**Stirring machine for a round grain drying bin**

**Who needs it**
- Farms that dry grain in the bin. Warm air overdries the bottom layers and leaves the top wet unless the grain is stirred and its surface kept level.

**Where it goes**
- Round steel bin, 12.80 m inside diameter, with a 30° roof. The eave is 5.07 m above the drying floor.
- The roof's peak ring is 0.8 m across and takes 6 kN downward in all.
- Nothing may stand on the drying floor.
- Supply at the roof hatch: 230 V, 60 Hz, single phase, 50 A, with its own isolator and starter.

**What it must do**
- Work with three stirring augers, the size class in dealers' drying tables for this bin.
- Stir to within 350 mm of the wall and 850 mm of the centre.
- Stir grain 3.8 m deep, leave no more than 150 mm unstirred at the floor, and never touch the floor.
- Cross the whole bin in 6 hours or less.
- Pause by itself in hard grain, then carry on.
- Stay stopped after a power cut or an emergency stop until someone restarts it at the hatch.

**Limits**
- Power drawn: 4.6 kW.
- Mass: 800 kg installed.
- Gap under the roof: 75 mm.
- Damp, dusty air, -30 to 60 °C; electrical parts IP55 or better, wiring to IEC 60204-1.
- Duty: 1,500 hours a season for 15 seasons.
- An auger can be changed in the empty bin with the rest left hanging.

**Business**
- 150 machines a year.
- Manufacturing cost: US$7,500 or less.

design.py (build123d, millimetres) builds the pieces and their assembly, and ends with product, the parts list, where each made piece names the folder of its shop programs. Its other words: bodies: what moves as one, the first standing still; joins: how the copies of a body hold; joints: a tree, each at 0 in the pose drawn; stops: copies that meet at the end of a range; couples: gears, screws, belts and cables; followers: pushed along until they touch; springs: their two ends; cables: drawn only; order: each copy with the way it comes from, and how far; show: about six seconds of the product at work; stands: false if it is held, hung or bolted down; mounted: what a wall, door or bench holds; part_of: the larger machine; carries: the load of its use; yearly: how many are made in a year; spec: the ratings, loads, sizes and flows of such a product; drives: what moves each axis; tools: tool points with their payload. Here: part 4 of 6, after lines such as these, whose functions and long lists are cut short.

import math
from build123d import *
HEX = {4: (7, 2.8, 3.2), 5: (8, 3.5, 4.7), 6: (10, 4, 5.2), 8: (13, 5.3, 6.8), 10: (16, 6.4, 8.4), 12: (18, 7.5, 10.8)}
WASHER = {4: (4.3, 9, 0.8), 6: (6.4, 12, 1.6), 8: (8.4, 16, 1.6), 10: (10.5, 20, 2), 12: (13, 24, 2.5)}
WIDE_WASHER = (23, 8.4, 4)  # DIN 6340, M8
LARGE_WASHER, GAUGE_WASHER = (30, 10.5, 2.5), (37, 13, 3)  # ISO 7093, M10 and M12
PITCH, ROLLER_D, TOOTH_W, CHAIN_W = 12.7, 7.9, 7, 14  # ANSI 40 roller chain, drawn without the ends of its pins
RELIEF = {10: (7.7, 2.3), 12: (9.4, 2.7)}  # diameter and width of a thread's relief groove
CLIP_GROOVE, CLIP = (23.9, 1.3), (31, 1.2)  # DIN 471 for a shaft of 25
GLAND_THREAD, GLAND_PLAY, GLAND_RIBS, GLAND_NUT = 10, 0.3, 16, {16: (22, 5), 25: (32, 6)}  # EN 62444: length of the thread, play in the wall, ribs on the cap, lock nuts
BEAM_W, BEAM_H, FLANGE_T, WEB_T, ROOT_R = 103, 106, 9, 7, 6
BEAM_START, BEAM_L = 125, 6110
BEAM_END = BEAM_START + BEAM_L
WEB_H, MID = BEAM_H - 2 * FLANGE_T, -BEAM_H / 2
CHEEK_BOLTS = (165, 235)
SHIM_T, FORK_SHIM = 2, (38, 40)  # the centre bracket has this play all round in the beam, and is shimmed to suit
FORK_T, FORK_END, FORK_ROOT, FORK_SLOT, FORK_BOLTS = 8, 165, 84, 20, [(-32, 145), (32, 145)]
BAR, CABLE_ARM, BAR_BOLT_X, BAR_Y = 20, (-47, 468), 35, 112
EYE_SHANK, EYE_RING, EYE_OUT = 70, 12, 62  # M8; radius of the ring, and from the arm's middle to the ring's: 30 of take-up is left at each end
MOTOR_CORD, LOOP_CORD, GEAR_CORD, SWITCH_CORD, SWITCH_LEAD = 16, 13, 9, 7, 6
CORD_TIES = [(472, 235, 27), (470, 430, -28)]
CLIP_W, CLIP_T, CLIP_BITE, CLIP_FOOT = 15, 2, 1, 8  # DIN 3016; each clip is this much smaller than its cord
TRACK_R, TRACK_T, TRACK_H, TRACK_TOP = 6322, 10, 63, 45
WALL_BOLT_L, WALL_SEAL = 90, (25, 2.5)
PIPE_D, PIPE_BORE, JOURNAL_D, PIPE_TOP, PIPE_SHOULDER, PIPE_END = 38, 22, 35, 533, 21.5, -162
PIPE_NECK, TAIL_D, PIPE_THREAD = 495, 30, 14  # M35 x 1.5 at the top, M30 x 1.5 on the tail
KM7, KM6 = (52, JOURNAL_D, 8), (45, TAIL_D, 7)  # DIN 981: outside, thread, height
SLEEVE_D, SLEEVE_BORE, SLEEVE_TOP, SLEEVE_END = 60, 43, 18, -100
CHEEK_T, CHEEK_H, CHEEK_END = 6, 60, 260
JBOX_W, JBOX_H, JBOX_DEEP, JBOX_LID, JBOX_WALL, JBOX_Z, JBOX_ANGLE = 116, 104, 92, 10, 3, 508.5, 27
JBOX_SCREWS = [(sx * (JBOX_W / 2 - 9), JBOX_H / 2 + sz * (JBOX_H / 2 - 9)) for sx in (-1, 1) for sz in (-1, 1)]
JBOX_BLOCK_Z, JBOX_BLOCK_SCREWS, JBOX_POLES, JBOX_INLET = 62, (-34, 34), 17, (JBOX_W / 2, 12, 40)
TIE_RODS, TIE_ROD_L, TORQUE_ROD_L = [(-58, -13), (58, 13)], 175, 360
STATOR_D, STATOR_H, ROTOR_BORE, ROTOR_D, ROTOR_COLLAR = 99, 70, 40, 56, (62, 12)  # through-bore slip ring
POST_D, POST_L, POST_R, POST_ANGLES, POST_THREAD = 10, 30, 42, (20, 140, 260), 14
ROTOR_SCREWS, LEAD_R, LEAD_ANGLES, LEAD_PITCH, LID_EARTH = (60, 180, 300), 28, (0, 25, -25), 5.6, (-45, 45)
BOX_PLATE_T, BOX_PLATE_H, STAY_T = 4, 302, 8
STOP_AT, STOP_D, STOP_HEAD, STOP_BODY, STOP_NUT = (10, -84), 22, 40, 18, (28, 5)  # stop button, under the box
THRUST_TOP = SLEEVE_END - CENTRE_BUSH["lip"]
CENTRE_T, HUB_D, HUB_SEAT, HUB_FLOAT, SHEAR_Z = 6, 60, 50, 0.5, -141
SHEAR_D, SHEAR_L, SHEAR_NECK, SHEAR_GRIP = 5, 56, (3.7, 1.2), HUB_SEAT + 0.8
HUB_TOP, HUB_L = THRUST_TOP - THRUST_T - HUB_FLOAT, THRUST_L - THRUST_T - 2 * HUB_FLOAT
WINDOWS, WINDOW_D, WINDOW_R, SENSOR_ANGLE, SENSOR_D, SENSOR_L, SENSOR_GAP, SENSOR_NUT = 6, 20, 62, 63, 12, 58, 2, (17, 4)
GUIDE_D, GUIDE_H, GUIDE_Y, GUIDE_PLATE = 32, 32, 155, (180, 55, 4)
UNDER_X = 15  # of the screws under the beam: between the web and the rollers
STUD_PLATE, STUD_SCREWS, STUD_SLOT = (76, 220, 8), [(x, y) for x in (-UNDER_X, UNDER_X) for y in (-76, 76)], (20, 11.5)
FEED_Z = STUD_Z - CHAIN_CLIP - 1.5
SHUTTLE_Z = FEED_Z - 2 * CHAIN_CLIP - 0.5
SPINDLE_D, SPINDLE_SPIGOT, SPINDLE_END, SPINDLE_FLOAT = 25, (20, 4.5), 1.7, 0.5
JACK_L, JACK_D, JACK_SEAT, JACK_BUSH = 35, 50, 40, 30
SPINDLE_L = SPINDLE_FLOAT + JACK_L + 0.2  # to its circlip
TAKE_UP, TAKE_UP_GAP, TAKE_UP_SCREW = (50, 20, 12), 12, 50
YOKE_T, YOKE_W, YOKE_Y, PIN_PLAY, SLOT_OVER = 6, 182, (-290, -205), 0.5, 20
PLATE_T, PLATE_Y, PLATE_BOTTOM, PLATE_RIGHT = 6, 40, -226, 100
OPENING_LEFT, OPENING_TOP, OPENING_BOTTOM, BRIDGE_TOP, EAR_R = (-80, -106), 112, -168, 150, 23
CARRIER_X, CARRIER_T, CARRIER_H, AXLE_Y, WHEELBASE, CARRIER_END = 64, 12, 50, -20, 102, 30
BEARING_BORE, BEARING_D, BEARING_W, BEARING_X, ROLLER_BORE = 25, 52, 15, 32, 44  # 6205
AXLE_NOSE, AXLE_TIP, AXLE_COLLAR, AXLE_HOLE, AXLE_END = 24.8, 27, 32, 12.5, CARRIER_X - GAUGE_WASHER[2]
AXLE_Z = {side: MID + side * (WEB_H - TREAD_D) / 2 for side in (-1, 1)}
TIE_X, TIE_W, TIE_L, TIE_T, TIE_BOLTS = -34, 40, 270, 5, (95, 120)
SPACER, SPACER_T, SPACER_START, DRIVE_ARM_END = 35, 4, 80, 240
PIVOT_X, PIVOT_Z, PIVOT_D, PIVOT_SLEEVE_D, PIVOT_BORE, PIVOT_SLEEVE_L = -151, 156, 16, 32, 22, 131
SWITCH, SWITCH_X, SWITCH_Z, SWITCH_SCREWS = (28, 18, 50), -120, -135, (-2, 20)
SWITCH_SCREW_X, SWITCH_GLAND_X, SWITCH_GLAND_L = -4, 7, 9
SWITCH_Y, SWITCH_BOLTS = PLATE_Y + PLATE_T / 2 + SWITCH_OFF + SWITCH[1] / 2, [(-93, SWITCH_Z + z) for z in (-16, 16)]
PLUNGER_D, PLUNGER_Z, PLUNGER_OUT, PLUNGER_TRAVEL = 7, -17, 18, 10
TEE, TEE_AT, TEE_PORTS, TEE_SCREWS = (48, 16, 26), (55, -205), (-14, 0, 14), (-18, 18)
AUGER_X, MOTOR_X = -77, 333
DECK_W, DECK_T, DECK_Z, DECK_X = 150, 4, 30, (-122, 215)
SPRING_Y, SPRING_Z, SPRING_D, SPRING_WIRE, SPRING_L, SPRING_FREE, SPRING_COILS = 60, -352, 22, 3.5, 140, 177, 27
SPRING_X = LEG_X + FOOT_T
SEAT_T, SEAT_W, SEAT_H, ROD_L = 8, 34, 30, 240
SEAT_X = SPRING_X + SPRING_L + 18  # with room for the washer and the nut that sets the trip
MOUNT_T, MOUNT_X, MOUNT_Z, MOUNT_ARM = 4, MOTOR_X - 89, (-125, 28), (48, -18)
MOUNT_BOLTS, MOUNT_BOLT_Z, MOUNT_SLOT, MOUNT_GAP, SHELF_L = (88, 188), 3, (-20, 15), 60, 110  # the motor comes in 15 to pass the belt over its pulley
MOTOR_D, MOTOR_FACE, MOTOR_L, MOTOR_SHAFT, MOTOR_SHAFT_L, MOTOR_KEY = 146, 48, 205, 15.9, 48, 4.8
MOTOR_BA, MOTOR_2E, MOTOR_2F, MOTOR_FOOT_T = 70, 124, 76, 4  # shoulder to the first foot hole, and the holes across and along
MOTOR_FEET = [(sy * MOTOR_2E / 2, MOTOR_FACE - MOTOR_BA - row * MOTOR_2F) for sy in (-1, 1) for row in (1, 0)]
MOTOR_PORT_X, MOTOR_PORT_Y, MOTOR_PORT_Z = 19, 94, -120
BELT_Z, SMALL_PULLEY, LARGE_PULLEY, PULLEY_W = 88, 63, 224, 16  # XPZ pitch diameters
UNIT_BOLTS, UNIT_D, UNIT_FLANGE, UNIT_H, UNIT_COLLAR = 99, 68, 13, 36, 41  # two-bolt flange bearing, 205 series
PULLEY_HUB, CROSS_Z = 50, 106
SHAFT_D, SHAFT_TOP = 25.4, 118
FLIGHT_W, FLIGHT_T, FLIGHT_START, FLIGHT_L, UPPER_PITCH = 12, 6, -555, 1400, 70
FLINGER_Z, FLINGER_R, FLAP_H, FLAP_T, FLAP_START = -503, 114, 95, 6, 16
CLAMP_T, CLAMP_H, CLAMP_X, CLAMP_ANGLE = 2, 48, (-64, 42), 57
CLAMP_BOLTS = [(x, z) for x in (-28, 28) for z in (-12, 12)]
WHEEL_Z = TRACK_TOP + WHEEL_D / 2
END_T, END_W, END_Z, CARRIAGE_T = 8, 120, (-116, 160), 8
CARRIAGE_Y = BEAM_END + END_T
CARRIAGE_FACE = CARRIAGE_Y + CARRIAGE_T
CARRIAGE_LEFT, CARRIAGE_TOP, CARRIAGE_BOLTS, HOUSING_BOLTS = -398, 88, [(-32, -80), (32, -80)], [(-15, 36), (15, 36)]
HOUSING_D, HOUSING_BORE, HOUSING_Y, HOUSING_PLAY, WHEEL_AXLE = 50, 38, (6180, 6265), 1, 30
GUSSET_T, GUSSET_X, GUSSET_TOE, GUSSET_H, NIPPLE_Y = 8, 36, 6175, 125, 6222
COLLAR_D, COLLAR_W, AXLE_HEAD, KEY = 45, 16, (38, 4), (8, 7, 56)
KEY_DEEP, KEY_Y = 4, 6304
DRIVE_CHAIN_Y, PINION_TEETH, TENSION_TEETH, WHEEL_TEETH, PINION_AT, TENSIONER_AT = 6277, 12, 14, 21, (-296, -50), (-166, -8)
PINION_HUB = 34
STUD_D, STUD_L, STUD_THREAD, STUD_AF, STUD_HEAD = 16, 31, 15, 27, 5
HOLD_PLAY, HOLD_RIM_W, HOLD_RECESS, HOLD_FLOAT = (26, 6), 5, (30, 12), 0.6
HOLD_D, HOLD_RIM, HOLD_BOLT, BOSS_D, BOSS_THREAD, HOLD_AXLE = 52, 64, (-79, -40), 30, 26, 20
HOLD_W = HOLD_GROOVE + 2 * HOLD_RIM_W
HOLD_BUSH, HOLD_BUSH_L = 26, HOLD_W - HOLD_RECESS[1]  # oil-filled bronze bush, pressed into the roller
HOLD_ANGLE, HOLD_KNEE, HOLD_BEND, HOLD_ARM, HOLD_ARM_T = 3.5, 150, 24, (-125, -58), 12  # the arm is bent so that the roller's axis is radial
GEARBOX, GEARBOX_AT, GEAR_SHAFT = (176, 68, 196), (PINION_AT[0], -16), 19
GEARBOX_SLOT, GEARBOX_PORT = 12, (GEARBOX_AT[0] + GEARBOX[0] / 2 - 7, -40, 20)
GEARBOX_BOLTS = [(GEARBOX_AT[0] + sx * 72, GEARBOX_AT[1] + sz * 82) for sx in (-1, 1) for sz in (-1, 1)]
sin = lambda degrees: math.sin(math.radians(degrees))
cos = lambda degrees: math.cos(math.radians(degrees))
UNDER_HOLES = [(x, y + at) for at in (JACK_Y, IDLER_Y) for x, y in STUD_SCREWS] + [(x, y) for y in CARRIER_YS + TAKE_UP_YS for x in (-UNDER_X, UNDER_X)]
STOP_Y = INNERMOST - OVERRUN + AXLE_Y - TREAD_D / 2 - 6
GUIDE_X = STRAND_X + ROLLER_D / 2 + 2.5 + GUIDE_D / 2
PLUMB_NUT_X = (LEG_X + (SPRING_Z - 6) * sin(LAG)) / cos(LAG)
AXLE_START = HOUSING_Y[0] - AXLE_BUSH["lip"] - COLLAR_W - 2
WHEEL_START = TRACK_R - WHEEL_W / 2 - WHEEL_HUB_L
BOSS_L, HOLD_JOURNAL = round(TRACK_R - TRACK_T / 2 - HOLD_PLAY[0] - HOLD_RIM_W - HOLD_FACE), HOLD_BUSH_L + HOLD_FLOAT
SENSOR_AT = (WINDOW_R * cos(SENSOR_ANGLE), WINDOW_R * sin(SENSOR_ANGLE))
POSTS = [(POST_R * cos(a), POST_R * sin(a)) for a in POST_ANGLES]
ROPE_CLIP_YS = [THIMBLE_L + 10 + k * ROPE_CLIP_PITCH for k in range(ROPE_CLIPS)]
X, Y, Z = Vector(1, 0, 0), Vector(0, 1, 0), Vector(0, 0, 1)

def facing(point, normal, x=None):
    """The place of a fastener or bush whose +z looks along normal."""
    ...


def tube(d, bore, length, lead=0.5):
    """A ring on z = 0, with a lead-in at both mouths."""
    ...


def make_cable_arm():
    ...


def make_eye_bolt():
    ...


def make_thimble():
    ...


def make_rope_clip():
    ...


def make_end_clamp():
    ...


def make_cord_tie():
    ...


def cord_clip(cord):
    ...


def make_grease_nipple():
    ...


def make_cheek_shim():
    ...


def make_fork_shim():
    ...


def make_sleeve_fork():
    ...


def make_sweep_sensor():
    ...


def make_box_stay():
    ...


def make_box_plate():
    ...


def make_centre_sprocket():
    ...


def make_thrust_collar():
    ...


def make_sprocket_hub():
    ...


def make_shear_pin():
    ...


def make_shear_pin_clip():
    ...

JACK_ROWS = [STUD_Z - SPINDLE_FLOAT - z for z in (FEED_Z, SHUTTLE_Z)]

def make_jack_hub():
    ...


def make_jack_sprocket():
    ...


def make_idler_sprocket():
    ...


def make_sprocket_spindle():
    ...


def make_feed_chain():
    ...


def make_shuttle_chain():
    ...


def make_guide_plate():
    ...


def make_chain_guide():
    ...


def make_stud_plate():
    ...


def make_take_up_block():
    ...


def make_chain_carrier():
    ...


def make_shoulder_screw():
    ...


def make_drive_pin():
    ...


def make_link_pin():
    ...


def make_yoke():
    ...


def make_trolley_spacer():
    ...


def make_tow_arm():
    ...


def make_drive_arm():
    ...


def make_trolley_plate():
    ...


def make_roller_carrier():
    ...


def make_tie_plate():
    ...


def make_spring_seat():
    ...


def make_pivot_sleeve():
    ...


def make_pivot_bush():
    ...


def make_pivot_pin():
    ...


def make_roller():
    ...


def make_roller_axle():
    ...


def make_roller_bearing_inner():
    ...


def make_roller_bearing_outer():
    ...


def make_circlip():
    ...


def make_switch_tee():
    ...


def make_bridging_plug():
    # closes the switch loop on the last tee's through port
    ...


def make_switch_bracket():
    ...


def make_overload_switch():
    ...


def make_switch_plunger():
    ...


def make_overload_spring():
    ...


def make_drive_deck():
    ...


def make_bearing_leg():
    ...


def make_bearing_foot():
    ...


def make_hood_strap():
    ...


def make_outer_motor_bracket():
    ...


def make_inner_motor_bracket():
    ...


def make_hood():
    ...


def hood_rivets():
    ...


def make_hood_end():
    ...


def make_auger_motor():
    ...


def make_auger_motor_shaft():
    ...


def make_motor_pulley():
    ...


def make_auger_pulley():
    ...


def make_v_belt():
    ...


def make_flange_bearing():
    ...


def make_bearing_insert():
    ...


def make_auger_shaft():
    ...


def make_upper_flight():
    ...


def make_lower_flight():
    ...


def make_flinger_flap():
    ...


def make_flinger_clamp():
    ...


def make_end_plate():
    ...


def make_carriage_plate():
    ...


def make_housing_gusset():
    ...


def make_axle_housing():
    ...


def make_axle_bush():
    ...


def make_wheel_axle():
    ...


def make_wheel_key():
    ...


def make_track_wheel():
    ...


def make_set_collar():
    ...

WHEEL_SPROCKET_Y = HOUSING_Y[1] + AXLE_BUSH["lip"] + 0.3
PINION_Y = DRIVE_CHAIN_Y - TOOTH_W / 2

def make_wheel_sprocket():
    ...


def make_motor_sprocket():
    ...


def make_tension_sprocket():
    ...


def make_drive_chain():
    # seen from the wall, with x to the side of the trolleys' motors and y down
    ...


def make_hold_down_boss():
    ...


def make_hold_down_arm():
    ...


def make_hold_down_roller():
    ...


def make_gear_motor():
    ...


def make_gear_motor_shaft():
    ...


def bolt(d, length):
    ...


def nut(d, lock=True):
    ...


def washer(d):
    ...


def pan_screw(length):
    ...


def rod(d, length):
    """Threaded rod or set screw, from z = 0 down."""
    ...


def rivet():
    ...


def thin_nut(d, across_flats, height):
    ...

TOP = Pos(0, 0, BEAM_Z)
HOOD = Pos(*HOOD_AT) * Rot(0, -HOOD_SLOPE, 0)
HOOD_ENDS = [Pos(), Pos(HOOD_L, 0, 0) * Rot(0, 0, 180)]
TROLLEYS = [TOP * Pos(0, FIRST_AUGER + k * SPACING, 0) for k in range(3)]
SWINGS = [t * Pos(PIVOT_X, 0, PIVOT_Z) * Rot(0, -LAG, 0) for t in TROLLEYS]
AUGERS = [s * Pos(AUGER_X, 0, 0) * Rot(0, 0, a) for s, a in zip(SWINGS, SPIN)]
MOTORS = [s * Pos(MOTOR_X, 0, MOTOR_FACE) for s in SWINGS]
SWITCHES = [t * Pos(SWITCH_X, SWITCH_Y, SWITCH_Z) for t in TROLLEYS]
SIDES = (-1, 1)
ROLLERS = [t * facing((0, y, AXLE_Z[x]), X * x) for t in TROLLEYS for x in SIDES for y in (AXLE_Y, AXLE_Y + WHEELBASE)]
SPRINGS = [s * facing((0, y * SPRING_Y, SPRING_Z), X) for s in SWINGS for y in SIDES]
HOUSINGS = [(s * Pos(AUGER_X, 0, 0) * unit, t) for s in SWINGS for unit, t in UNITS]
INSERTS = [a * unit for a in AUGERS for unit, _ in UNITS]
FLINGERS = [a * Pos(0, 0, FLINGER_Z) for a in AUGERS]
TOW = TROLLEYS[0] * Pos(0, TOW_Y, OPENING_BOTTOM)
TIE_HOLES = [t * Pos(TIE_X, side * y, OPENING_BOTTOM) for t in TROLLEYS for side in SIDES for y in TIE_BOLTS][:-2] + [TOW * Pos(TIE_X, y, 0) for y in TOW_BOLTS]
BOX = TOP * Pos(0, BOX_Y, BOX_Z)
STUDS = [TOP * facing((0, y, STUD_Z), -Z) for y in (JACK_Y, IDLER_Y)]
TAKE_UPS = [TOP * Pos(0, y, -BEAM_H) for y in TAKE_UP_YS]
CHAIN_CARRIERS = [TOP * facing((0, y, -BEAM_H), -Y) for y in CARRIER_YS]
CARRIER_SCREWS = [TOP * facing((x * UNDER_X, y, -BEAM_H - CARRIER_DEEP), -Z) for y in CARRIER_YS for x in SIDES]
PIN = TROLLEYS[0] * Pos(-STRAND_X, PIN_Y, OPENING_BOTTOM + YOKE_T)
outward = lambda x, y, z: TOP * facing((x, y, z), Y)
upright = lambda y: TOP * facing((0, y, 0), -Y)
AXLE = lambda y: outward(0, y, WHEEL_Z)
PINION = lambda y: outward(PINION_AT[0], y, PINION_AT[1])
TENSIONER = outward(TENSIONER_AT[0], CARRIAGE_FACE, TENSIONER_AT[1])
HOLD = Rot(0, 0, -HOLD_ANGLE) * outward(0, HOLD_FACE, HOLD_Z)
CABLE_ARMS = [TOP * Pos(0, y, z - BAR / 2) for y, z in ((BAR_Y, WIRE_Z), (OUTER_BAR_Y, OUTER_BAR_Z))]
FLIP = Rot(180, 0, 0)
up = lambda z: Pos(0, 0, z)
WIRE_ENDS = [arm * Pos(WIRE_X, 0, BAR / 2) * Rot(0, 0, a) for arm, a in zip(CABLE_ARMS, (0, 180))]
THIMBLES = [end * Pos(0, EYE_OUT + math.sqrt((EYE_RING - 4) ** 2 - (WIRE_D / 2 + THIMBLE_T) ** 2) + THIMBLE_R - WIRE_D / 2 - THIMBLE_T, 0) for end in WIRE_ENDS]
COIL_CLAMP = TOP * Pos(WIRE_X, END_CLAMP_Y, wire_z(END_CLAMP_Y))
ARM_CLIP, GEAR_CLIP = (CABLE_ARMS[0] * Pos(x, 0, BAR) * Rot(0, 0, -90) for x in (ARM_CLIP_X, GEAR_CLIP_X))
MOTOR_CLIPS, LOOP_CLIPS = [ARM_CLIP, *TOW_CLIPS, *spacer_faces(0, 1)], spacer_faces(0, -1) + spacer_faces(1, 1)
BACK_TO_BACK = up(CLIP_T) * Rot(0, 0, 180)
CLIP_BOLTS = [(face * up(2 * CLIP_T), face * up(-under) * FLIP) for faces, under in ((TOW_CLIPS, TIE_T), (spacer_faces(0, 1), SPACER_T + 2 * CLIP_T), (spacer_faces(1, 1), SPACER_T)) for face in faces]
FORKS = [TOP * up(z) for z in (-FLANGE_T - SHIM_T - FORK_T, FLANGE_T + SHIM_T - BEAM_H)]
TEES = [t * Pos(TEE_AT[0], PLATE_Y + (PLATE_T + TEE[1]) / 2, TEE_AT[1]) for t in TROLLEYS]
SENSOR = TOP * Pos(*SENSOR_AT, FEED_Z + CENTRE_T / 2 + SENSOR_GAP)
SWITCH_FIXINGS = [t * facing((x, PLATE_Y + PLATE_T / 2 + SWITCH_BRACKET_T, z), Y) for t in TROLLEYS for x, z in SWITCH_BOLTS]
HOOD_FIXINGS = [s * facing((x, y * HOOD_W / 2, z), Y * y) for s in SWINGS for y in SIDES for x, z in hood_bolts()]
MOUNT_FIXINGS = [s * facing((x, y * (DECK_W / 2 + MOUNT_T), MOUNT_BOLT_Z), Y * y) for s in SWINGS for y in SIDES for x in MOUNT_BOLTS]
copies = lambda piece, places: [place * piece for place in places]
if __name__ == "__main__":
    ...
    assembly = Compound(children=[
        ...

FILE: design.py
        *copies(make_cheek_shim(), [TOP * facing((x, 0, 0), X) for x in (-WEB_T / 2 - SHIM_T, WEB_T / 2)]),  # Cheek shim
        *copies(make_fork_shim(), [TOP * Pos(x, y, z) for z in (-FLANGE_T - SHIM_T, FLANGE_T - BEAM_H) for x, y in FORK_BOLTS]),  # Fork shim
        *copies(make_sleeve_fork(), FORKS),  # Sleeve fork
        *copies(bolt(10, 35), [TOP * Pos(x, y, 0) for x, y in FORK_BOLTS]),  # Upper fork bolt
        *copies(bolt(10, 40), [TOP * Pos(x, y, -BEAM_H - GUIDE_PLATE[2]) * FLIP for x, y in FORK_BOLTS]),  # Lower fork bolt
        *copies(nut(10), [fork * Pos(x, y, 0) * side for fork, side in zip(FORKS, (FLIP, up(FORK_T))) for x, y in FORK_BOLTS]),  # Fork nut
        SENSOR * make_sweep_sensor(),  # Sweep sensor-1
        *copies(thin_nut(SENSOR_D, *SENSOR_NUT), [FORKS[1] * Pos(*SENSOR_AT, 0) * side for side in (up(FORK_T), FLIP)]),  # Sensor nut
        *copies(make_grease_nipple(), [TOP * facing((SLEEVE_D / 2, 0, MID), X), TOP * Pos(0, NIPPLE_Y, WHEEL_Z + HOUSING_D / 2)]),  # Grease nipple
        TOP * facing((-STAY_T / 2, 0, 0), X) * make_box_stay(),  # Box stay-1
        BOX * facing((0, BOX_PLATE_T, 0), -Y) * make_box_plate(),  # Box plate-1
        *copies(bolt(12, 45), [TOP * facing((-WEB_T / 2 - SHIM_T - CHEEK_T, y, MID), -X) for y in CHEEK_BOLTS]),  # Cheek bolt
        *copies(nut(12), [TOP * facing((WEB_T / 2 + SHIM_T + CHEEK_T, y, MID), X) for y in CHEEK_BOLTS]),  # Cheek nut
        TOP * facing((-WEB_T / 2, STOP_Y, AXLE_Z[1]), -X, Z) * bolt(12, 50),  # Stop bolt-1
        TOP * facing((WEB_T / 2, STOP_Y, AXLE_Z[1]), X, Z) * nut(12),  # Stop nut-1
        *copies(make_cable_arm(), CABLE_ARMS),  # Cable arm
        *copies(bolt(8, 40), [arm * Pos(x * BAR_BOLT_X, 0, BAR) for arm in CABLE_ARMS for x in SIDES]),  # Cable arm screw
        *copies(nut(8), [arm * Pos(x * BAR_BOLT_X, 0, -t) * FLIP for arm, t in zip(CABLE_ARMS, (FORK_T, CARRIAGE_T)) for x in SIDES]),  # Cable arm nut
        *copies(make_eye_bolt(), [end * facing((0, EYE_OUT, 0), Y) for end in WIRE_ENDS]),  # Eye bolt
        *copies(nut(8), [end * facing((0, y * BAR / 2, 0), Y * y) for end in WIRE_ENDS for y in SIDES]),  # Eye bolt nut
        *copies(make_thimble(), [p * facing((0, 0, 0), X) for p in THIMBLES]),  # Thimble
        *copies(make_rope_clip(), [p * Pos(0, y, 0) for p in THIMBLES for y in ROPE_CLIP_YS]),  # Rope clip
        COIL_CLAMP * make_end_clamp(),  # End clamp-1
        *copies(make_cord_tie(), [outward(*at) for at in CORD_TIES]),  # Cord tie

        TOP * up(THRUST_TOP) * make_thrust_collar(),  # Thrust collar-1
        TOP * up(HUB_TOP) * make_sprocket_hub(),  # Sprocket hub-1
        TOP * up(FEED_Z) * make_centre_sprocket(),  # Centre sprocket-1
        TOP * facing((0, 0, SHEAR_Z), X) * make_shear_pin(),  # Shear pin-1
        *copies(make_shear_pin_clip(), [TOP * facing((x * (SHEAR_GRIP / 2 + 0.05), 0, SHEAR_Z), X * x, Z) for x in SIDES]),  # Shear pin clip
        TOP * up(-BEAM_H - GUIDE_PLATE[2]) * make_guide_plate(),  # Guide plate-1
        *copies(make_chain_guide(), [TOP * Pos(x * GUIDE_X, GUIDE_Y, -BEAM_H - GUIDE_PLATE[2] - GUIDE_H) for x in SIDES]),  # Chain guide
        *copies(bolt(8, 50), [TOP * Pos(x * GUIDE_X, GUIDE_Y, -BEAM_H) for x in SIDES]),  # Guide bolt
        *copies(washer(8), [TOP * Pos(x * GUIDE_X, GUIDE_Y, -BEAM_H - GUIDE_PLATE[2] - GUIDE_H) * FLIP for x in SIDES]),  # Guide washer
        *copies(nut(8), [TOP * Pos(x * GUIDE_X, GUIDE_Y, -BEAM_H - GUIDE_PLATE[2] - GUIDE_H - WASHER[8][2]) * FLIP for x in SIDES]),  # Guide nut
        *copies(make_stud_plate(), [s * FLIP for s in STUDS]),  # Stud plate
        *copies(tube(*WIDE_WASHER, 0), [s * FLIP * Pos(x, y, 0) * FLIP for s in STUDS for x, y in STUD_SCREWS]),  # Stud plate washer
        *copies(bolt(8, 20), [s * FLIP * Pos(x, y, -WIDE_WASHER[2]) * FLIP for s in STUDS for x, y in STUD_SCREWS]),  # Stud plate screw
        *copies(make_sprocket_spindle(), STUDS),  # Sprocket spindle
        *copies(make_circlip(), [s * up(SPINDLE_L) for s in STUDS]),  # Spindle clip
        STUDS[0] * up(SPINDLE_FLOAT) * make_jack_hub(),  # Jack hub-1
        STUDS[0] * up(SPINDLE_FLOAT) * tube(JACK_BUSH + 0.05, SPINDLE_D, JACK_L),  # Jack bush-1
        *copies(make_jack_sprocket(), [STUDS[0] * up(SPINDLE_FLOAT + z) for z in JACK_ROWS]),  # Jack sprocket
        STUDS[1] * up(SPINDLE_FLOAT) * make_idler_sprocket(),  # Idler sprocket-1
        *copies(make_take_up_block(), TAKE_UPS),  # Take-up block
        *copies(bolt(8, 20), [p * Pos(x * UNDER_X, 0, -TAKE_UP[2]) * FLIP for p in TAKE_UPS for x in SIDES]),  # Take-up bolt
        *copies(bolt(6, TAKE_UP_SCREW), [p * facing((0, TAKE_UP[1] / 2 + TAKE_UP_GAP - TAKE_UP_SCREW, -TAKE_UP[2] / 2), -Y) for p in TAKE_UPS]),  # Take-up screw
        *copies(nut(6, False), [p * facing((0, -TAKE_UP[1] / 2, -TAKE_UP[2] / 2), -Y) for p in TAKE_UPS]),  # Take-up nut
        *copies(make_chain_carrier(), CHAIN_CARRIERS),  # Chain carrier
        *copies(washer(8), CARRIER_SCREWS),  # Carrier washer
        *copies(bolt(8, 55), [p * up(WASHER[8][2]) for p in CARRIER_SCREWS]),  # Carrier screw
        TOP * up(FEED_Z) * make_feed_chain(),  # Feed chain-1
        TOP * up(SHUTTLE_Z) * make_shuttle_chain(),  # Shuttle chain-1
        PIN * make_drive_pin(),  # Drive pin-1
        *copies(make_link_pin(), [PIN * Pos(0, y * PITCH / 2, SHUTTLE_Z - CHAIN_W / 2 - OPENING_BOTTOM - YOKE_T) for y in SIDES]),  # Link pin
        PIN * up(-YOKE_T - PIN_PLAY) * FLIP * tube(*LARGE_WASHER, 0),  # Drive pin washer-1
        PIN * up(-YOKE_T - PIN_PLAY - LARGE_WASHER[2]) * FLIP * nut(10),  # Drive pin nut-1
        TROLLEYS[0] * up(OPENING_BOTTOM) * make_yoke(),  # Yoke-1
        TROLLEYS[0] * facing((TIE_X - SPACER / 2 - 2, -DRIVE_ARM_END, OPENING_BOTTOM), Y) * make_drive_arm(),  # Drive arm-1
        *copies(make_trolley_spacer(), [t * facing((TIE_X - SPACER / 2 - 2, SPACER_START, OPENING_BOTTOM), Y) for t in TROLLEYS[:2]]),  # Trolley spacer
        *copies(bolt(8, 20), [p * up(TIE_T) for p in TIE_HOLES]),  # Spacer bolt
        *copies(nut(8), [p * up(-SPACER_T) * FLIP for p in TIE_HOLES]),  # Spacer nut
        TOW * make_tow_arm(),  # Tow arm-1
        *copies(cord_clip(MOTOR_CORD), MOTOR_CLIPS),  # Cord clip
        *copies(cord_clip(LOOP_CORD), LOOP_CLIPS),  # Loop cord clip
        *copies(cord_clip(SWITCH_CORD), [p * BACK_TO_BACK for p in MOTOR_CLIPS + LOOP_CLIPS]),  # Switch cord clip
        GEAR_CLIP * cord_clip(GEAR_CORD),  # Gear cord clip-1
        *copies(bolt(6, 25), [head for head, _ in CLIP_BOLTS]),  # Clip bolt
        *copies(nut(6), [seat for _, seat in CLIP_BOLTS]),  # Clip nut
        *copies(bolt(6, 35), [ARM_CLIP * up(2 * CLIP_T), GEAR_CLIP * up(CLIP_T)]),  # Arm clip bolt
        *copies(nut(6), [p * up(-BAR) * FLIP for p in (ARM_CLIP, GEAR_CLIP)]),  # Arm clip nut

        *copies(make_trolley_plate(), [t * facing((0, y * PLATE_Y, 0), -Y) for t in TROLLEYS for y in SIDES]),  # Trolley plate

        *copies(make_roller_carrier(), [t * facing((x * CARRIER_X, AXLE_Y + WHEELBASE / 2, AXLE_Z[x]), X * x) for t in TROLLEYS for x in SIDES]),  # Roller carrier
        *copies(make_tie_plate(), [t * Pos(TIE_X, 0, OPENING_BOTTOM) for t in TROLLEYS]),  # Tie plate
        *copies(make_spring_seat(), [p * up(SEAT_X + SEAT_T / 2) * Rot(0, 0, a) for p, a in zip(SPRINGS, (180, 0) * 3)]),  # Spring seat
        *copies(make_pivot_sleeve(), [s * facing((0, -PIVOT_SLEEVE_L / 2, 0), Y) for s in SWINGS]),  # Pivot sleeve
        *copies(make_pivot_bush(), [s * facing((0, y * PIVOT_SLEEVE_L / 2, 0), Y * y) for s in SWINGS for y in SIDES]),  # Pivot bush
        *copies(make_roller(), ROLLERS),  # Roller
        *copies(make_roller_bearing_outer(), [p * up(BEARING_X) for p in ROLLERS]),  # Roller bearing outer
        *copies(make_roller_bearing_inner(), [p * up(BEARING_X) for p in ROLLERS]),  # Roller bearing inner
        *copies(make_roller_axle(), ROLLERS),  # Roller axle
        *copies(make_circlip(), [p * up(BEARING_X - CLIP_GROOVE[1]) for p in ROLLERS]),  # Roller clip
        *copies(tube(*GAUGE_WASHER, 0), [p * up(AXLE_END) for p in ROLLERS]),  # Gauge washer
        *copies(bolt(12, 35), [p * up(CARRIER_X + CARRIER_T) for p in ROLLERS]),  # Axle bolt
        *copies(make_overload_spring(), [p * up(SPRING_X) for p in SPRINGS]),  # Overload spring
        *copies(rod(10, ROD_L), [p * up(PLUMB_NUT_X - 15 + ROD_L) for p in SPRINGS]),  # Spring rod
        *copies(washer(10), [p * up(SPRING_X + SPRING_L) for p in SPRINGS]),  # Spring seat washer
        *copies(nut(10), [p * up(SPRING_X + SPRING_L + WASHER[10][2]) for p in SPRINGS]),  # Adjusting nut
        *copies(nut(10, False), [p * up(SEAT_X + SEAT_T) for p in SPRINGS]),  # Rod lock nut
        *copies(nut(10), [p * up(PLUMB_NUT_X) * FLIP for p in SPRINGS]),  # Plumb nut
        *copies(make_switch_bracket(), [t * Pos(0, PLATE_Y + PLATE_T / 2, 0) for t in TROLLEYS]),  # Switch bracket
        *copies(bolt(8, 25), [t * facing((x, PLATE_Y - PLATE_T / 2, z), -Y) for t in TROLLEYS for x, z in SWITCH_BOLTS]),  # Switch bracket bolt
        *copies(washer(8), SWITCH_FIXINGS),  # Switch bracket washer
        *copies(nut(8), [p * up(WASHER[8][2]) for p in SWITCH_FIXINGS]),  # Switch bracket nut
        *copies(make_overload_switch(), SWITCHES),  # Overload switch
        *copies(make_switch_plunger(), [p * facing((-SWITCH[0] / 2, 0, PLUNGER_Z), -X) for p in SWITCHES]),  # Switch plunger
        *copies(pan_screw(25), [p * facing((SWITCH_SCREW_X, SWITCH[1] / 2, z), Y) for p in SWITCHES for z in SWITCH_SCREWS]),  # Switch screw
        *copies(make_switch_tee(), TEES),  # Switch tee
        *copies(pan_screw(20), [p * facing((x, TEE[1] / 2, 0), Y) for p in TEES for x in TEE_SCREWS]),  # Tee screw
        TEES[2] * facing((TEE_PORTS[1], 0, -TEE[2] / 2 - 1), -Z) * make_bridging_plug(),  # Bridging plug-1

        *copies(make_drive_deck(), SWINGS),  # Drive deck
        *copies(make_bearing_leg(), SWINGS),  # Bearing leg
        *copies(make_bearing_foot(), SWINGS),  # Bearing foot
        *copies(make_hood_strap(), SWINGS),  # Hood strap
        *copies(make_pivot_pin(), [s * facing((0, -DECK_W / 2, 0), -Y) for s in SWINGS]),  # Pivot pin
        *copies(washer(12), [s * facing((0, DECK_W / 2, 0), Y) for s in SWINGS]),  # Pivot washer
        *copies(nut(12), [s * facing((0, DECK_W / 2 + WASHER[12][2], 0), Y) for s in SWINGS]),  # Pivot nut
        *copies(make_flange_bearing(), [p for p, _ in HOUSINGS]),  # Flange bearing
        *copies(make_bearing_insert(), INSERTS),  # Bearing insert
        *copies(rod(6, 8), [p * facing((-SHAFT_D / 2 - 8, 0, UNIT_H - 5), -X) for p in INSERTS]),  # Insert set screw
        *copies(bolt(10, 35), [p * Pos(0, y * UNIT_BOLTS / 2, -t) * FLIP for p, t in HOUSINGS for y in SIDES]),  # Bearing bolt
        *copies(nut(10), [p * Pos(0, y * UNIT_BOLTS / 2, UNIT_FLANGE) for p, _ in HOUSINGS for y in SIDES]),  # Bearing nut
        *copies(make_inner_motor_bracket(), SWINGS),  # Inner motor bracket
        *copies(make_outer_motor_bracket(), SWINGS),  # Outer motor bracket
        *copies(washer(10), MOUNT_FIXINGS),  # Mount washer
        *copies(bolt(10, 25), [p * up(WASHER[10][2]) for p in MOUNT_FIXINGS]),  # Mount bolt
        *copies(nut(10), [s * facing((x, y * (DECK_W / 2 - DECK_T), MOUNT_BOLT_Z), Y * -y) for s in SWINGS for y in SIDES for x in MOUNT_BOLTS]),  # Mount nut
        *copies(make_auger_motor(), MOTORS),  # Auger motor
        *copies(make_auger_motor_shaft(), MOTORS),  # Auger motor shaft
        *copies(bolt(8, 20), [s * facing((MOUNT_X - MOUNT_T, y, z), -X) for s in SWINGS for y, z in MOTOR_FEET]),  # Motor bolt
        *copies(nut(8), [s * facing((MOUNT_X + MOTOR_FOOT_T, y, z), X) for s in SWINGS for y, z in MOTOR_FEET]),  # Motor nut
        *copies(make_motor_pulley(), [s * Pos(MOTOR_X, 0, BELT_Z) for s in SWINGS]),  # Motor pulley
        *copies(rod(6, 12), [s * facing((MOTOR_X, -MOTOR_SHAFT / 2 - 12, BELT_Z - 15), -Y) for s in SWINGS]),  # Pulley set screw
        *copies(make_auger_pulley(), [a * up(BELT_Z) for a in AUGERS]),  # Auger pulley
        *copies(bolt(8, 65), [a * facing((-PULLEY_HUB / 2, 0, CROSS_Z), -X) for a in AUGERS]),  # Cross bolt
        *copies(nut(8), [a * facing((PULLEY_HUB / 2, 0, CROSS_Z), X) for a in AUGERS]),  # Cross nut
        *copies(make_v_belt(), [s * up(BELT_Z) for s in SWINGS]),  # V-belt
        *copies(make_hood(), [s * HOOD for s in SWINGS]),  # Hood
        *copies(make_hood_end(), [s * HOOD * end for s in SWINGS for end in HOOD_ENDS]),  # Hood end
        *copies(rivet(), [s * HOOD * end * p for s in SWINGS for end in HOOD_ENDS for p in hood_rivets()]),  # Hood rivet
        *copies(washer(6), HOOD_FIXINGS),  # Hood washer
        *copies(bolt(6, 10), [p * up(WASHER[6][2]) for p in HOOD_FIXINGS]),  # Hood bolt

        *copies(make_auger_shaft(), AUGERS),  # Auger shaft
        *copies(make_upper_flight(), [a * up(FLIGHT_START - k * FLIGHT_L) for a in AUGERS for k in (1, 2)]),  # Upper flight
        *copies(make_lower_flight(), [a * up(FLIGHT_START - 3 * FLIGHT_L) for a in AUGERS]),  # Lower flight
        *copies(make_flinger_flap(), [f * Rot(0, 0, a) * Rot(90, 0, 0) for f in FLINGERS for a in (0, 180)]),  # Flinger flap
        *copies(make_flinger_clamp(), [f * Rot(0, 0, a) for f in FLINGERS for a in (0, 180)]),  # Flinger clamp
        *copies(bolt(6, 20), [f * facing((x, -FLAP_T / 2 - CLAMP_T, z), -Y) for f in FLINGERS for x, z in CLAMP_BOLTS]),  # Flinger bolt
        *copies(nut(6), [f * facing((x, FLAP_T / 2 + CLAMP_T, z), Y) for f in FLINGERS for x, z in CLAMP_BOLTS]),  # Flinger nut

        upright(CARRIAGE_Y) * make_end_plate(),  # End plate-1
        upright(CARRIAGE_FACE) * make_carriage_plate(),  # Carriage plate-1
        upright(CARRIAGE_FACE + HOLD_ARM_T) * make_hold_down_arm(),  # Hold-down arm-1
        *copies(bolt(10, 45), [TOP * facing((x, BEAM_END, z), -Y) for x, z in CARRIAGE_BOLTS]),  # Carriage bolt
        TOP * facing((HOLD_BOLT[0], CARRIAGE_Y, HOLD_BOLT[1]), -Y) * bolt(10, 35),  # Hold-down bolt-1
        *copies(nut(10), [outward(x, CARRIAGE_FACE + HOLD_ARM_T, z) for x, z in (*CARRIAGE_BOLTS, HOLD_BOLT)]),  # Carriage nut
        *copies(bolt(10, 30), [TOP * facing((x, BEAM_END, z), -Y) for x, z in HOUSING_BOLTS]),  # Housing bolt
        *copies(nut(10), [outward(x, CARRIAGE_FACE, z) for x, z in HOUSING_BOLTS]),  # Housing nut
        AXLE(HOUSING_Y[0]) * Rot(0, 0, -90) * make_axle_housing(),  # Axle housing-1
        *copies(make_housing_gusset(), [TOP * facing((x * GUSSET_X, BEAM_END, 0), X) for x in SIDES]),  # Housing gusset
        *copies(make_axle_bush(), [AXLE(HOUSING_Y[0]) * FLIP, AXLE(HOUSING_Y[1])]),  # Axle bush
        AXLE(AXLE_START) * make_wheel_axle(),  # Wheel axle-1
        AXLE(KEY_Y) * facing((WHEEL_AXLE / 2 - KEY_DEEP, 0, 0), X, Z) * make_wheel_key(),  # Wheel key-1
        AXLE(TRACK_R) * make_track_wheel(),  # Track wheel-1
        AXLE(WHEEL_SPROCKET_Y) * make_wheel_sprocket(),  # Wheel sprocket-1
        AXLE(AXLE_START + 2) * make_set_collar(),  # Set collar-1
        *copies(rod(6, 10), [p * facing((0, d / 2 + 10, 0), Y) for p, d in ((AXLE(WHEEL_START - 6), WHEEL_AXLE), (PINION(PINION_Y + 18), GEAR_SHAFT))]),  # Hub set screw
        AXLE(AXLE_START + 2 + COLLAR_W / 2) * facing((0, WHEEL_AXLE / 2 + 8, 0), Y) * rod(8, 8),  # Collar set screw-1
        TOP * Pos(0, CARRIAGE_Y, 0) * make_gear_motor(),  # Gear motor-1
        PINION(CARRIAGE_Y) * make_gear_motor_shaft(),  # Gear motor shaft-1
        *copies(washer(8), [outward(x, CARRIAGE_FACE, z) for x, z in GEARBOX_BOLTS]),  # Gear motor washer
        *copies(bolt(8, 20), [outward(x, CARRIAGE_FACE + WASHER[8][2], z) for x, z in GEARBOX_BOLTS]),  # Gear motor bolt
        PINION(PINION_Y) * make_motor_sprocket(),  # Motor sprocket-1
        TENSIONER * up(0.2) * make_tension_sprocket(),  # Tension sprocket-1
        TENSIONER * up(STUD_L) * make_shoulder_screw(),  # Shoulder screw-1
        TENSIONER * FLIP * up(CARRIAGE_T) * thin_nut(12, HEX[12][0], 6),  # Tension nut-1
        outward(0, DRIVE_CHAIN_Y, 0) * make_drive_chain(),  # Drive chain-1
        HOLD * make_hold_down_boss(),  # Hold-down boss-1
        HOLD * FLIP * up(HOLD_ARM_T) * bolt(12, 30),  # Boss bolt-1
        HOLD * up(BOSS_L + (HOLD_FLOAT + HOLD_W) / 2) * make_hold_down_roller(),  # Hold-down roller-1
        HOLD * up(BOSS_L + HOLD_FLOAT / 2) * tube(HOLD_BUSH + 0.05, HOLD_AXLE, HOLD_BUSH_L),  # Hold-down bush-1
        HOLD * up(BOSS_L + HOLD_JOURNAL) * washer(12),  # Roller washer-1
        HOLD * up(BOSS_L + HOLD_JOURNAL + WASHER[12][2]) * bolt(12, 20),  # Roller bolt-1
    ])


# ======== The product

def named(piece, *numbers):
    return [f"{piece}-{n}" for n in numbers]


def every(piece, count):
    return named(piece, *range(1, count + 1))


def share(k, **each):
    """The copies on trolley k (0 to 2), given how many of each piece one trolley has."""
    return [f"{piece.replace('_', ' ')}-{k * n + i + 1}" for piece, n in each.items() for i in range(n)]


def point(place, *at):
    return [round(v, 2) for v in (place * Pos(*at)).position]


def way(place, direction=Z):
    return [round(v, 5) for v in (place * Pos(direction)).position - place.position]


def put(copies, direction=None, travel=60):
    copies = [copies] if isinstance(copies, str) else list(copies)
    return {"put": copies} if direction is None else {"put": copies, "from": list(direction), "travel": travel}


def led(copy, *moves):
    """A step whose way in has several straight moves, given from the copy's place outward."""
    return {"put": [copy], "path": [list(Vector(move)) for move in moves]}


def each(copies, directions, travel=60):
    return [put(copy, direction, travel) for copy, direction in zip(copies, directions)]


def laid(*copies, how="wound"):
    """Belts, chains and the conduit are laid in by hand, and chains closed by a link."""
    return {"put": list(copies), "in_place": how}


def group(name, *steps):
    return {"group": name, "steps": list(steps)}


def joined(how, first, *others):
    return [[first, other, how] for other in others]


def made(material, finish, *pieces, **more):
    return {piece: {"folder": piece.lower().replace(" ", "_").replace("-", "_"), "material": material, "finish": finish, **more} for piece in pieces}


def bought(name, *pieces, **more):
    return {piece: {"bought": name, **more} for piece in pieces}


def thread(male, d, pitch, start, end):
    return {"male": male, "d": d, "pitch": pitch, "from": list(start), "to": list(end)}


S235, S355, GALVANISED, C45, ALLOY, ACETAL = "mild steel S235", "structural steel S355", "galvanised steel DX51D", "steel C45", "alloy steel 42CrMo4", "acetal (POM)"
BLUE, RED, ZINC, BLACK, GREY = "#1c2258 paint", "#a3261c paint", "zinc steel", "black paint", "#e6e6e4 plastic"
STEEL, DARK = dict(material="steel", finish=ZINC), dict(material="steel", finish="blackened steel")
NYLON, RUBBER = dict(material="PA6", finish="#b4b8bc plastic"), dict(material="rubber", finish="black rubber")
MOTOR = "TEFC induction motor 1.12 kW 1725 rpm 230 V 8 A, NEMA 56, IP55, with thermal cut-out"
GEAR_MOTOR = "parallel-shaft gear motor 93 W 230 V 4.5 rpm 80 N m, IP55, with thermal cut-out"
SWITCH_UNIT = "sealed plunger limit switch, normally closed, spring return, 250 V 5 A, IP67"
BEARING_UNIT = "sealed two-bolt flange bearing, 205 series, 1 inch bore"
SLIP_RING = "through-bore slip ring, 40 bore, 3 circuits 600 V 60 A, sealed ball bearings, IP65, with 10 mm2 leads"
LOCKED = ", with thread lock patch"
gland_thread = lambda d: [thread(True, d, 1.5, (0, 0, 0), (0, 0, -GLAND_THREAD))]
nut_thread = lambda d, pitch, height: [thread(False, d, pitch, (0, 0, 0), (0, 0, height))]

PIECES = {
    **made(S235, ZINC, "Guide plate", "Tie plate", "Pivot sleeve", "Bearing foot", "Hood strap", "Inner motor bracket", "Outer motor bracket", "Flinger clamp", "Gear panel",
           "Stud plate", "Tow arm", "Switch bracket", "Drive deck", "Bearing leg"),
    **made(S355, ZINC, "Track section", "Track stand-off", "Track bracket", "Track splice", "Roof bracket", "Cable arm", "Trolley plate", "Roller carrier", "Hold-down arm",
           "Sprocket spindle", "Jack hub"),
    **made(S235, ZINC, "Spring seat", threads=[thread(False, 10, 1.5, (0, 0, -SEAT_T / 2), (0, 0, SEAT_T / 2))]),
    **made(S235, ZINC, "Take-up block", threads=[thread(False, 6, 1, (0, -TAKE_UP[1] / 2, -TAKE_UP[2] / 2), (0, TAKE_UP[1] / 2, -TAKE_UP[2] / 2))]),
    **made(S235, BLUE, "Hanger arm", "Cord tube", "Box stay", "Box plate", "Yoke", "Drive arm", "Trolley spacer"),
    **made(S355, BLUE, "Hub plate", "Hub top", "Hub floor", "Centre sleeve", "Sleeve cheek", "Sleeve fork", "Centre sprocket", "Sprocket hub", "End plate", "Axle housing", "Housing gusset"),
    **made(S355, BLUE, "Carriage plate", threads=[thread(False, 12, 1.75, (*TENSIONER_AT, 0), (*TENSIONER_AT, CARRIAGE_T))]),
    **made(C45, ZINC, "Hold-down boss", threads=[thread(False, 12, 1.75, (0, 0, z), (0, 0, z + BOSS_THREAD)) for z in (0, BOSS_L + HOLD_JOURNAL - BOSS_THREAD)]),
    **made(ALLOY, BLACK, "Centre pipe"),
    **made(S355, BLACK, "Pipe flange"),
    **made(GALVANISED, ZINC, "Hood", "Hood end", "Cheek shim", "Fork shim"),
    **made(C45, ZINC, "Pivot pin", "Roller axle", "Drive pin", "Thrust collar"),
    **made(C45, ZINC, "Shoulder screw", threads=[thread(True, 12, 1.75, (0, 0, -STUD_L - RELIEF[12][1]), (0, 0, -STUD_L - STUD_THREAD))]),
    **made(ALLOY, "blackened steel", "Wheel axle"),
    **made(C45, "blackened steel", "Track wheel"),
    **made("cast iron", "cast iron", "Roller", "Hold-down roller"),
    **made("phosphor bronze", "bronze", "Centre bush", "Pivot bush", "Axle bush"),
    **made("brass C360", "brass", "Shear pin"),
    **made(ACETAL, "white plastic", "Chain guide", "Chain carrier"),
    **made("aluminium 5052-H32", "aluminium", "Drum lid", "Drum can"),
    **made("spring steel", ZINC, "Overload spring"),
    **made(ALLOY, RED, "Auger shaft"),
    **made("cold-heading steel C10C", "#9a8f94 paint", "Upper flight", "Lower flight"),  # 1010 strip, which the coiling work-hardens; hard facing is an option
    **made("rubber EPDM", "black rubber", "Flinger flap"),

    **bought("ISO7380 M10x35", "Splice screw"),
    **bought("ISO4017 M5x45" + LOCKED, "Post screw"),
    **bought("ISO4017 M5x50", "Hinge screw"),
    **bought("ISO4017 M6x10" + LOCKED, "Hood bolt"),
    **bought("ISO4017 M6x20", "Box bolt", "Flinger bolt"),
    **bought("ISO4017 M6x25", "Clip bolt"),
    **bought("ISO4017 M6x35", "Arm clip bolt"),
    **bought(f"ISO4017 M6x{TAKE_UP_SCREW}", "Take-up screw"),
    **bought("ISO4017 M8x20", "Spacer bolt", "Motor bolt"),
    **bought("ISO4017 M8x20" + LOCKED, "Gear motor bolt", "Stud plate screw", "Take-up bolt"),
    **bought("ISO4017 M8x25", "Switch bracket bolt"),
    **bought("ISO4017 M8x40", "Cable arm screw"),
    **bought("ISO4017 M8x50", "Guide bolt"),
    **bought("ISO4017 M8x55" + LOCKED, "Carrier screw"),
    **bought("ISO4017 M8x65", "Cross bolt"),
    **bought("ISO4017 M10x25", "Arm bolt", "Flange bolt", "Mount bolt"),
    **bought("ISO4017 M10x30", "Housing bolt"),
    **bought("ISO4017 M10x35", "Bearing bolt", "Upper fork bolt", "Hold-down bolt"),
    **bought("ISO4017 M10x40", "Lower fork bolt"),
    **bought("ISO4017 M10x45", "Carriage bolt"),
    **bought("ISO4017 M12x20" + LOCKED, "Roller bolt"),
    **bought("ISO4017 M12x30, grade 10.9" + LOCKED, "Boss bolt"),
    **bought("ISO4017 M12x35" + LOCKED, "Axle bolt"),
    **bought("ISO4017 M12x45", "Cheek bolt"),
    **bought("ISO4017 M12x50", "Stop bolt"),
    **bought("ISO7040 M5", "Hinge nut"),
    **bought("ISO7040 M6", "Drum nut", "Box nut", "Flinger nut", "Clip nut", "Arm clip nut"),
    **bought("ISO7040 M8", "Guide nut", "Spacer nut", "Motor nut", "Cross nut", "Cable arm nut", "Eye bolt nut", "Torque rod nut", "Switch bracket nut"),
    **bought("ISO7040 M10", "Splice nut", "Arm nut", "Flange nut", "Plumb nut", "Bearing nut", "Mount nut", "Carriage nut", "Fork nut", "Housing nut", "Adjusting nut",
             "Drive pin nut"),
    **bought("ISO7040 M12", "Cheek nut", "Stop nut", "Pivot nut"),
    **bought("ISO4032 M6", "Take-up nut"),
    **bought("ISO4032 M10", "Rod lock nut"),
    **bought("ISO4035 M12", "Tension nut"),
    **bought("ISO7089 M4", "Earth washer"),
    **bought("ISO7089 M6", "Hood washer"),
    **bought("hardened washer for slots DIN 6340, 8.4 x 23 x 4", "Stud plate washer", **STEEL),
    **bought("ISO7089 M8", "Carrier washer", "Guide washer", "Gear motor washer", "Switch bracket washer"),
    **bought("ISO7089 M10", "Mount washer", "Spring seat washer"),
    **bought("large washer ISO 7093, 10.5 x 30 x 2.5", "Drive pin washer", **STEEL),
    **bought("large washer ISO 7093, 13 x 37 x 3", "Gauge washer", **STEEL),
    **bought("DIN6799 4", "Shear pin clip"),
    **bought("ISO7089 M12", "Pivot washer", "Roller washer"),
    **bought("ISO7045 M4x5", "Earth screw"),
    **bought("ISO7045 M4x6" + LOCKED, "Rail screw"),
    **bought("ISO7045 M4x10", "Panel screw"),
    **bought("ISO7045 M4x12", "Terminal screw"),
    **bought("ISO7045 M4x16", "Junction lid screw", "Door screw"),
    **bought("ISO7045 M4x20" + LOCKED, "Tee screw"),
    **bought("ISO7045 M4x25" + LOCKED, "Switch screw"),
    **bought("ISO4026 M6x8" + LOCKED, "Insert set screw"),
    **bought("ISO4026 M6x10" + LOCKED, "Hub set screw"),
    **bought("ISO4026 M6x12" + LOCKED, "Pulley set screw", "Rotor set screw"),
    **bought("ISO4026 M8x8" + LOCKED, "Collar set screw"),
    **bought(f"ROD M6x{TIE_ROD_L}", "Drum rod"),
    **bought(f"ROD M8x{TORQUE_ROD_L}", "Torque rod"),
    **bought(f"ROD M10x{ROD_L}", "Spring rod"),
    **bought("RIVET 4x2.4", "Hood rivet"),
    **bought("BEARING 6205, sealed", "Roller bearing inner", "Roller bearing outer"),
    **bought("circlip DIN 471, 25 x 1.2", "Roller clip", "Spindle clip", material="spring steel", finish="blackened steel", flexible=True),
    **bought(f"rolled wide-flange beam W4x13, ASTM A6, {BEAM_L} long", "Beam", material=S355, finish=BLUE,  # painted once its end plate and tubes are welded on
             threads=[thread(False, 8, 1.25, (x, y, -BEAM_H), (x, y, FLANGE_T - BEAM_H)) for x, y in UNDER_HOLES]),
    **bought("round spacer 10 x 5.3 x 30", "Stator post", material="aluminium", finish="aluminium"),
    **bought("oil-filled bronze bush 25 x 30 x 35", "Jack bush", material="sintered bronze", finish="bronze"),
    **bought(f"oil-filled bronze bush {HOLD_AXLE} x {HOLD_BUSH} x {HOLD_BUSH_L}", "Hold-down bush", material="sintered bronze", finish="bronze"),
    **{piece: {"bought": f"rubber-lined cord clip DIN 3016, {cord - CLIP_BITE} x {CLIP_W}", **STEEL}
       for piece, cord in (("Cord clip", MOTOR_CORD), ("Loop cord clip", LOOP_CORD), ("Gear cord clip", GEAR_CORD), ("Switch cord clip", SWITCH_CORD))},
    **bought("festoon end clamp for wire rope 3 mm and round cords 7 and 16 mm", "End clamp", material="PA6", finish="black plastic"),
    **bought("wire rope thimble DIN 6899, 3 mm", "Thimble", **STEEL),
    **bought("wire rope clip DIN 741, 3 mm", "Rope clip", **STEEL),
    **bought("cable tie 4.8 x 200", "Cord tie", material="PA6", finish="white plastic"),
    **bought(f"bin bolt M10 x {WALL_BOLT_L}, grade 8.8, with captive bonded sealing washer" + LOCKED, "Wall bolt", **STEEL, hosted=True,
             threads=[thread(True, 10, 1.5, (0, 0, 26 - WALL_BOLT_L), (0, 0, -WALL_BOLT_L))]),
    **bought("parallel key DIN 6885 A 8 x 7 x 56", "Wheel key", **DARK),
    **bought("set collar DIN 705, 30 bore", "Set collar", **DARK, threads=[thread(False, 8, 1.25, (0, COLLAR_D / 2, COLLAR_W / 2), (0, WHEEL_AXLE / 2, COLLAR_W / 2))]),
    **bought("lock nut KM7 M35 x 1.5, nylon insert", "Pipe nut", **DARK, threads=nut_thread(JOURNAL_D, 1.5, KM7[2])),
    **bought("lock nut KM6 M30 x 1.5, nylon insert", "Collar nut", **DARK, threads=nut_thread(TAIL_D, 1.5, KM6[2])),
    **bought(f"forged eye bolt M8 x {EYE_SHANK}, threaded full length", "Eye bolt", **STEEL, threads=[thread(True, 8, 1.25, (0, 0, -EYE_RING - 4), (0, 0, -EYE_RING - 4 - EYE_SHANK))]),
    **bought("grease nipple DIN 71412 M6", "Grease nipple", **STEEL, threads=[thread(True, 6, 1, (0, 0, 0), (0, 0, -5.5))]),
    **bought("zinc-plated link chain 7 mm, grade 43", "Hanger chain", **STEEL),
    **bought("chain quick link 8 mm with screw gate", "Chain quick link", **STEEL),
    **bought("roller chain ANSI 40, 114 links", "Feed chain", material="steel", finish="#8c8a86 paint"),
    **bought("roller chain ANSI 40, 426 links", "Shuttle chain", material="steel", finish="#8c8a86 paint"),
    **bought("long hardened pin of an ANSI 40 D-3 connecting link", "Link pin", **DARK),
    **bought("roller chain ANSI 40, 68 links", "Drive chain", **DARK),
    **bought("weld-on plate wheel ANSI 40 A24, 40 bore", "Jack sprocket", material=S235, finish=ZINC),
    **bought("idler sprocket ANSI 40, 24 teeth, with oil-filled bronze bush", "Idler sprocket", **DARK),
    **bought("idler sprocket ANSI 40, 14 teeth, with oil-filled bronze bush", "Tension sprocket", **DARK),
    **bought("sprocket ANSI 40 B21, 30 bore", "Wheel sprocket", **DARK,
             threads=[thread(False, 6, 1, (0, 25, WHEEL_START - WHEEL_SPROCKET_Y - 6), (0, WHEEL_AXLE / 2, WHEEL_START - WHEEL_SPROCKET_Y - 6))]),
    **bought("sprocket ANSI 40 B12, 19 bore", "Motor sprocket", **DARK, threads=[thread(False, 6, 1, (0, PINION_HUB / 2, 18), (0, GEAR_SHAFT / 2, 18))]),
    **bought("V-pulley SPZ 63, 15.9 bore", "Motor pulley", material="cast iron", finish="blackened steel", threads=[thread(False, 6, 1, (0, -20, -15), (0, -MOTOR_SHAFT / 2, -15))]),
    **bought("V-pulley SPZ 224, 25.4 bore", "Auger pulley", material="cast iron", finish="blackened steel"),
    **bought("V-belt XPZ 1287", "V-belt", **RUBBER),
    **bought(BEARING_UNIT, "Flange bearing", material="cast iron", finish="#6d7074 paint", grams=450),
    **bought(BEARING_UNIT, "Bearing insert", material="steel", finish="steel", grams=200, threads=[thread(False, 6, 1, (-UNIT_COLLAR / 2, 0, UNIT_H - 5), (-SHAFT_D / 2, 0, UNIT_H - 5))]),
    **bought(MOTOR, "Auger motor", material="steel", finish="#4a4f6b paint", grams=16800,
             threads=[thread(False, 25, 1.5, (x, MOTOR_PORT_Y, MOTOR_PORT_Z), (x, MOTOR_PORT_Y, MOTOR_PORT_Z + 20)) for x in (-MOTOR_PORT_X, MOTOR_PORT_X)]),
    **bought(MOTOR, "Auger motor shaft", material="steel", finish="steel"),
    **bought(GEAR_MOTOR, "Gear motor", material="aluminium", finish="#aab6c8 paint", grams=10200,
             threads=[*[thread(False, 8, 1.25, (x, 0, z), (x, -14, z)) for x, z in GEARBOX_BOLTS], thread(False, 16, 1.5, GEARBOX_PORT, Vector(GEARBOX_PORT) - X * 14)]),
    **bought(GEAR_MOTOR, "Gear motor shaft", material="steel", finish="steel"),
    **bought(SWITCH_UNIT, "Overload switch", material="PA6", finish="black plastic", grams=70),
    **bought(SWITCH_UNIT, "Switch plunger", material="steel", finish="steel", grams=8),
    **bought("series T-connector for switch leads, 250 V 4 A, IP67", "Switch tee", material="PA6", finish="black plastic", grams=30),
    **bought("push-on bridging plug for the T-connector, pins linked, 250 V 4 A, IP67", "Bridging plug", material="TPE", finish="black plastic", grams=6),
    **bought(SLIP_RING, "Slip ring rotor", material="aluminium", finish="aluminium", grams=450,
             threads=[thread(False, 6, 1, *[(d / 2 * cos(a), d / 2 * sin(a), ROTOR_COLLAR[1] / 2) for d in (ROTOR_COLLAR[0], ROTOR_BORE)]) for a in ROTOR_SCREWS]),
    **bought(SLIP_RING, "Slip ring stator", material="aluminium", finish="aluminium", grams=900, threads=[thread(False, 5, 0.8, (*at, 0), (*at, -POST_THREAD)) for at in POSTS]),
    **bought("emergency stop button 22 mm, latching, key release, normally closed, 250 V 6 A, IP66", "Stop button", material="PA6", finish="red plastic", grams=40,
             threads=[thread(True, STOP_D, 1, (0, 0, 0), (0, 0, -STOP_BODY))]),
    **bought("ring nut M22 x 1", "Stop button nut", **NYLON, threads=nut_thread(STOP_D, 1, STOP_NUT[1])),
    **bought("inductive proximity switch M12 x 1, two-wire 230 V, range 4 mm, IP67", "Sweep sensor", material="brass", finish="chrome", grams=30,
             threads=[thread(True, SENSOR_D, 1, (0, 0, 0), (0, 0, SENSOR_L - 6))]),
    **bought("lock nut M12 x 1", "Sensor nut", material="brass", finish="chrome", threads=nut_thread(SENSOR_D, 1, SENSOR_NUT[1])),
    **bought("junction box 116 x 104 x 102, IP66, base with brass inserts", "Junction box", material="PC", finish="#c3cbc9 plastic",
             threads=[*[thread(False, 4, 0.7, (x, -JBOX_DEEP / 2, z), (x, 11 - JBOX_DEEP / 2, z)) for x, z in JBOX_SCREWS],
                      *[thread(False, 4, 0.7, (x, JBOX_DEEP / 2 - JBOX_WALL - 10, JBOX_BLOCK_Z), (x, JBOX_DEEP / 2 - JBOX_WALL, JBOX_BLOCK_Z)) for x in JBOX_BLOCK_SCREWS]]),
    **bought("junction box lid with gasket, IP66", "Junction lid", material="PC", finish="#c3cbc9 plastic"),
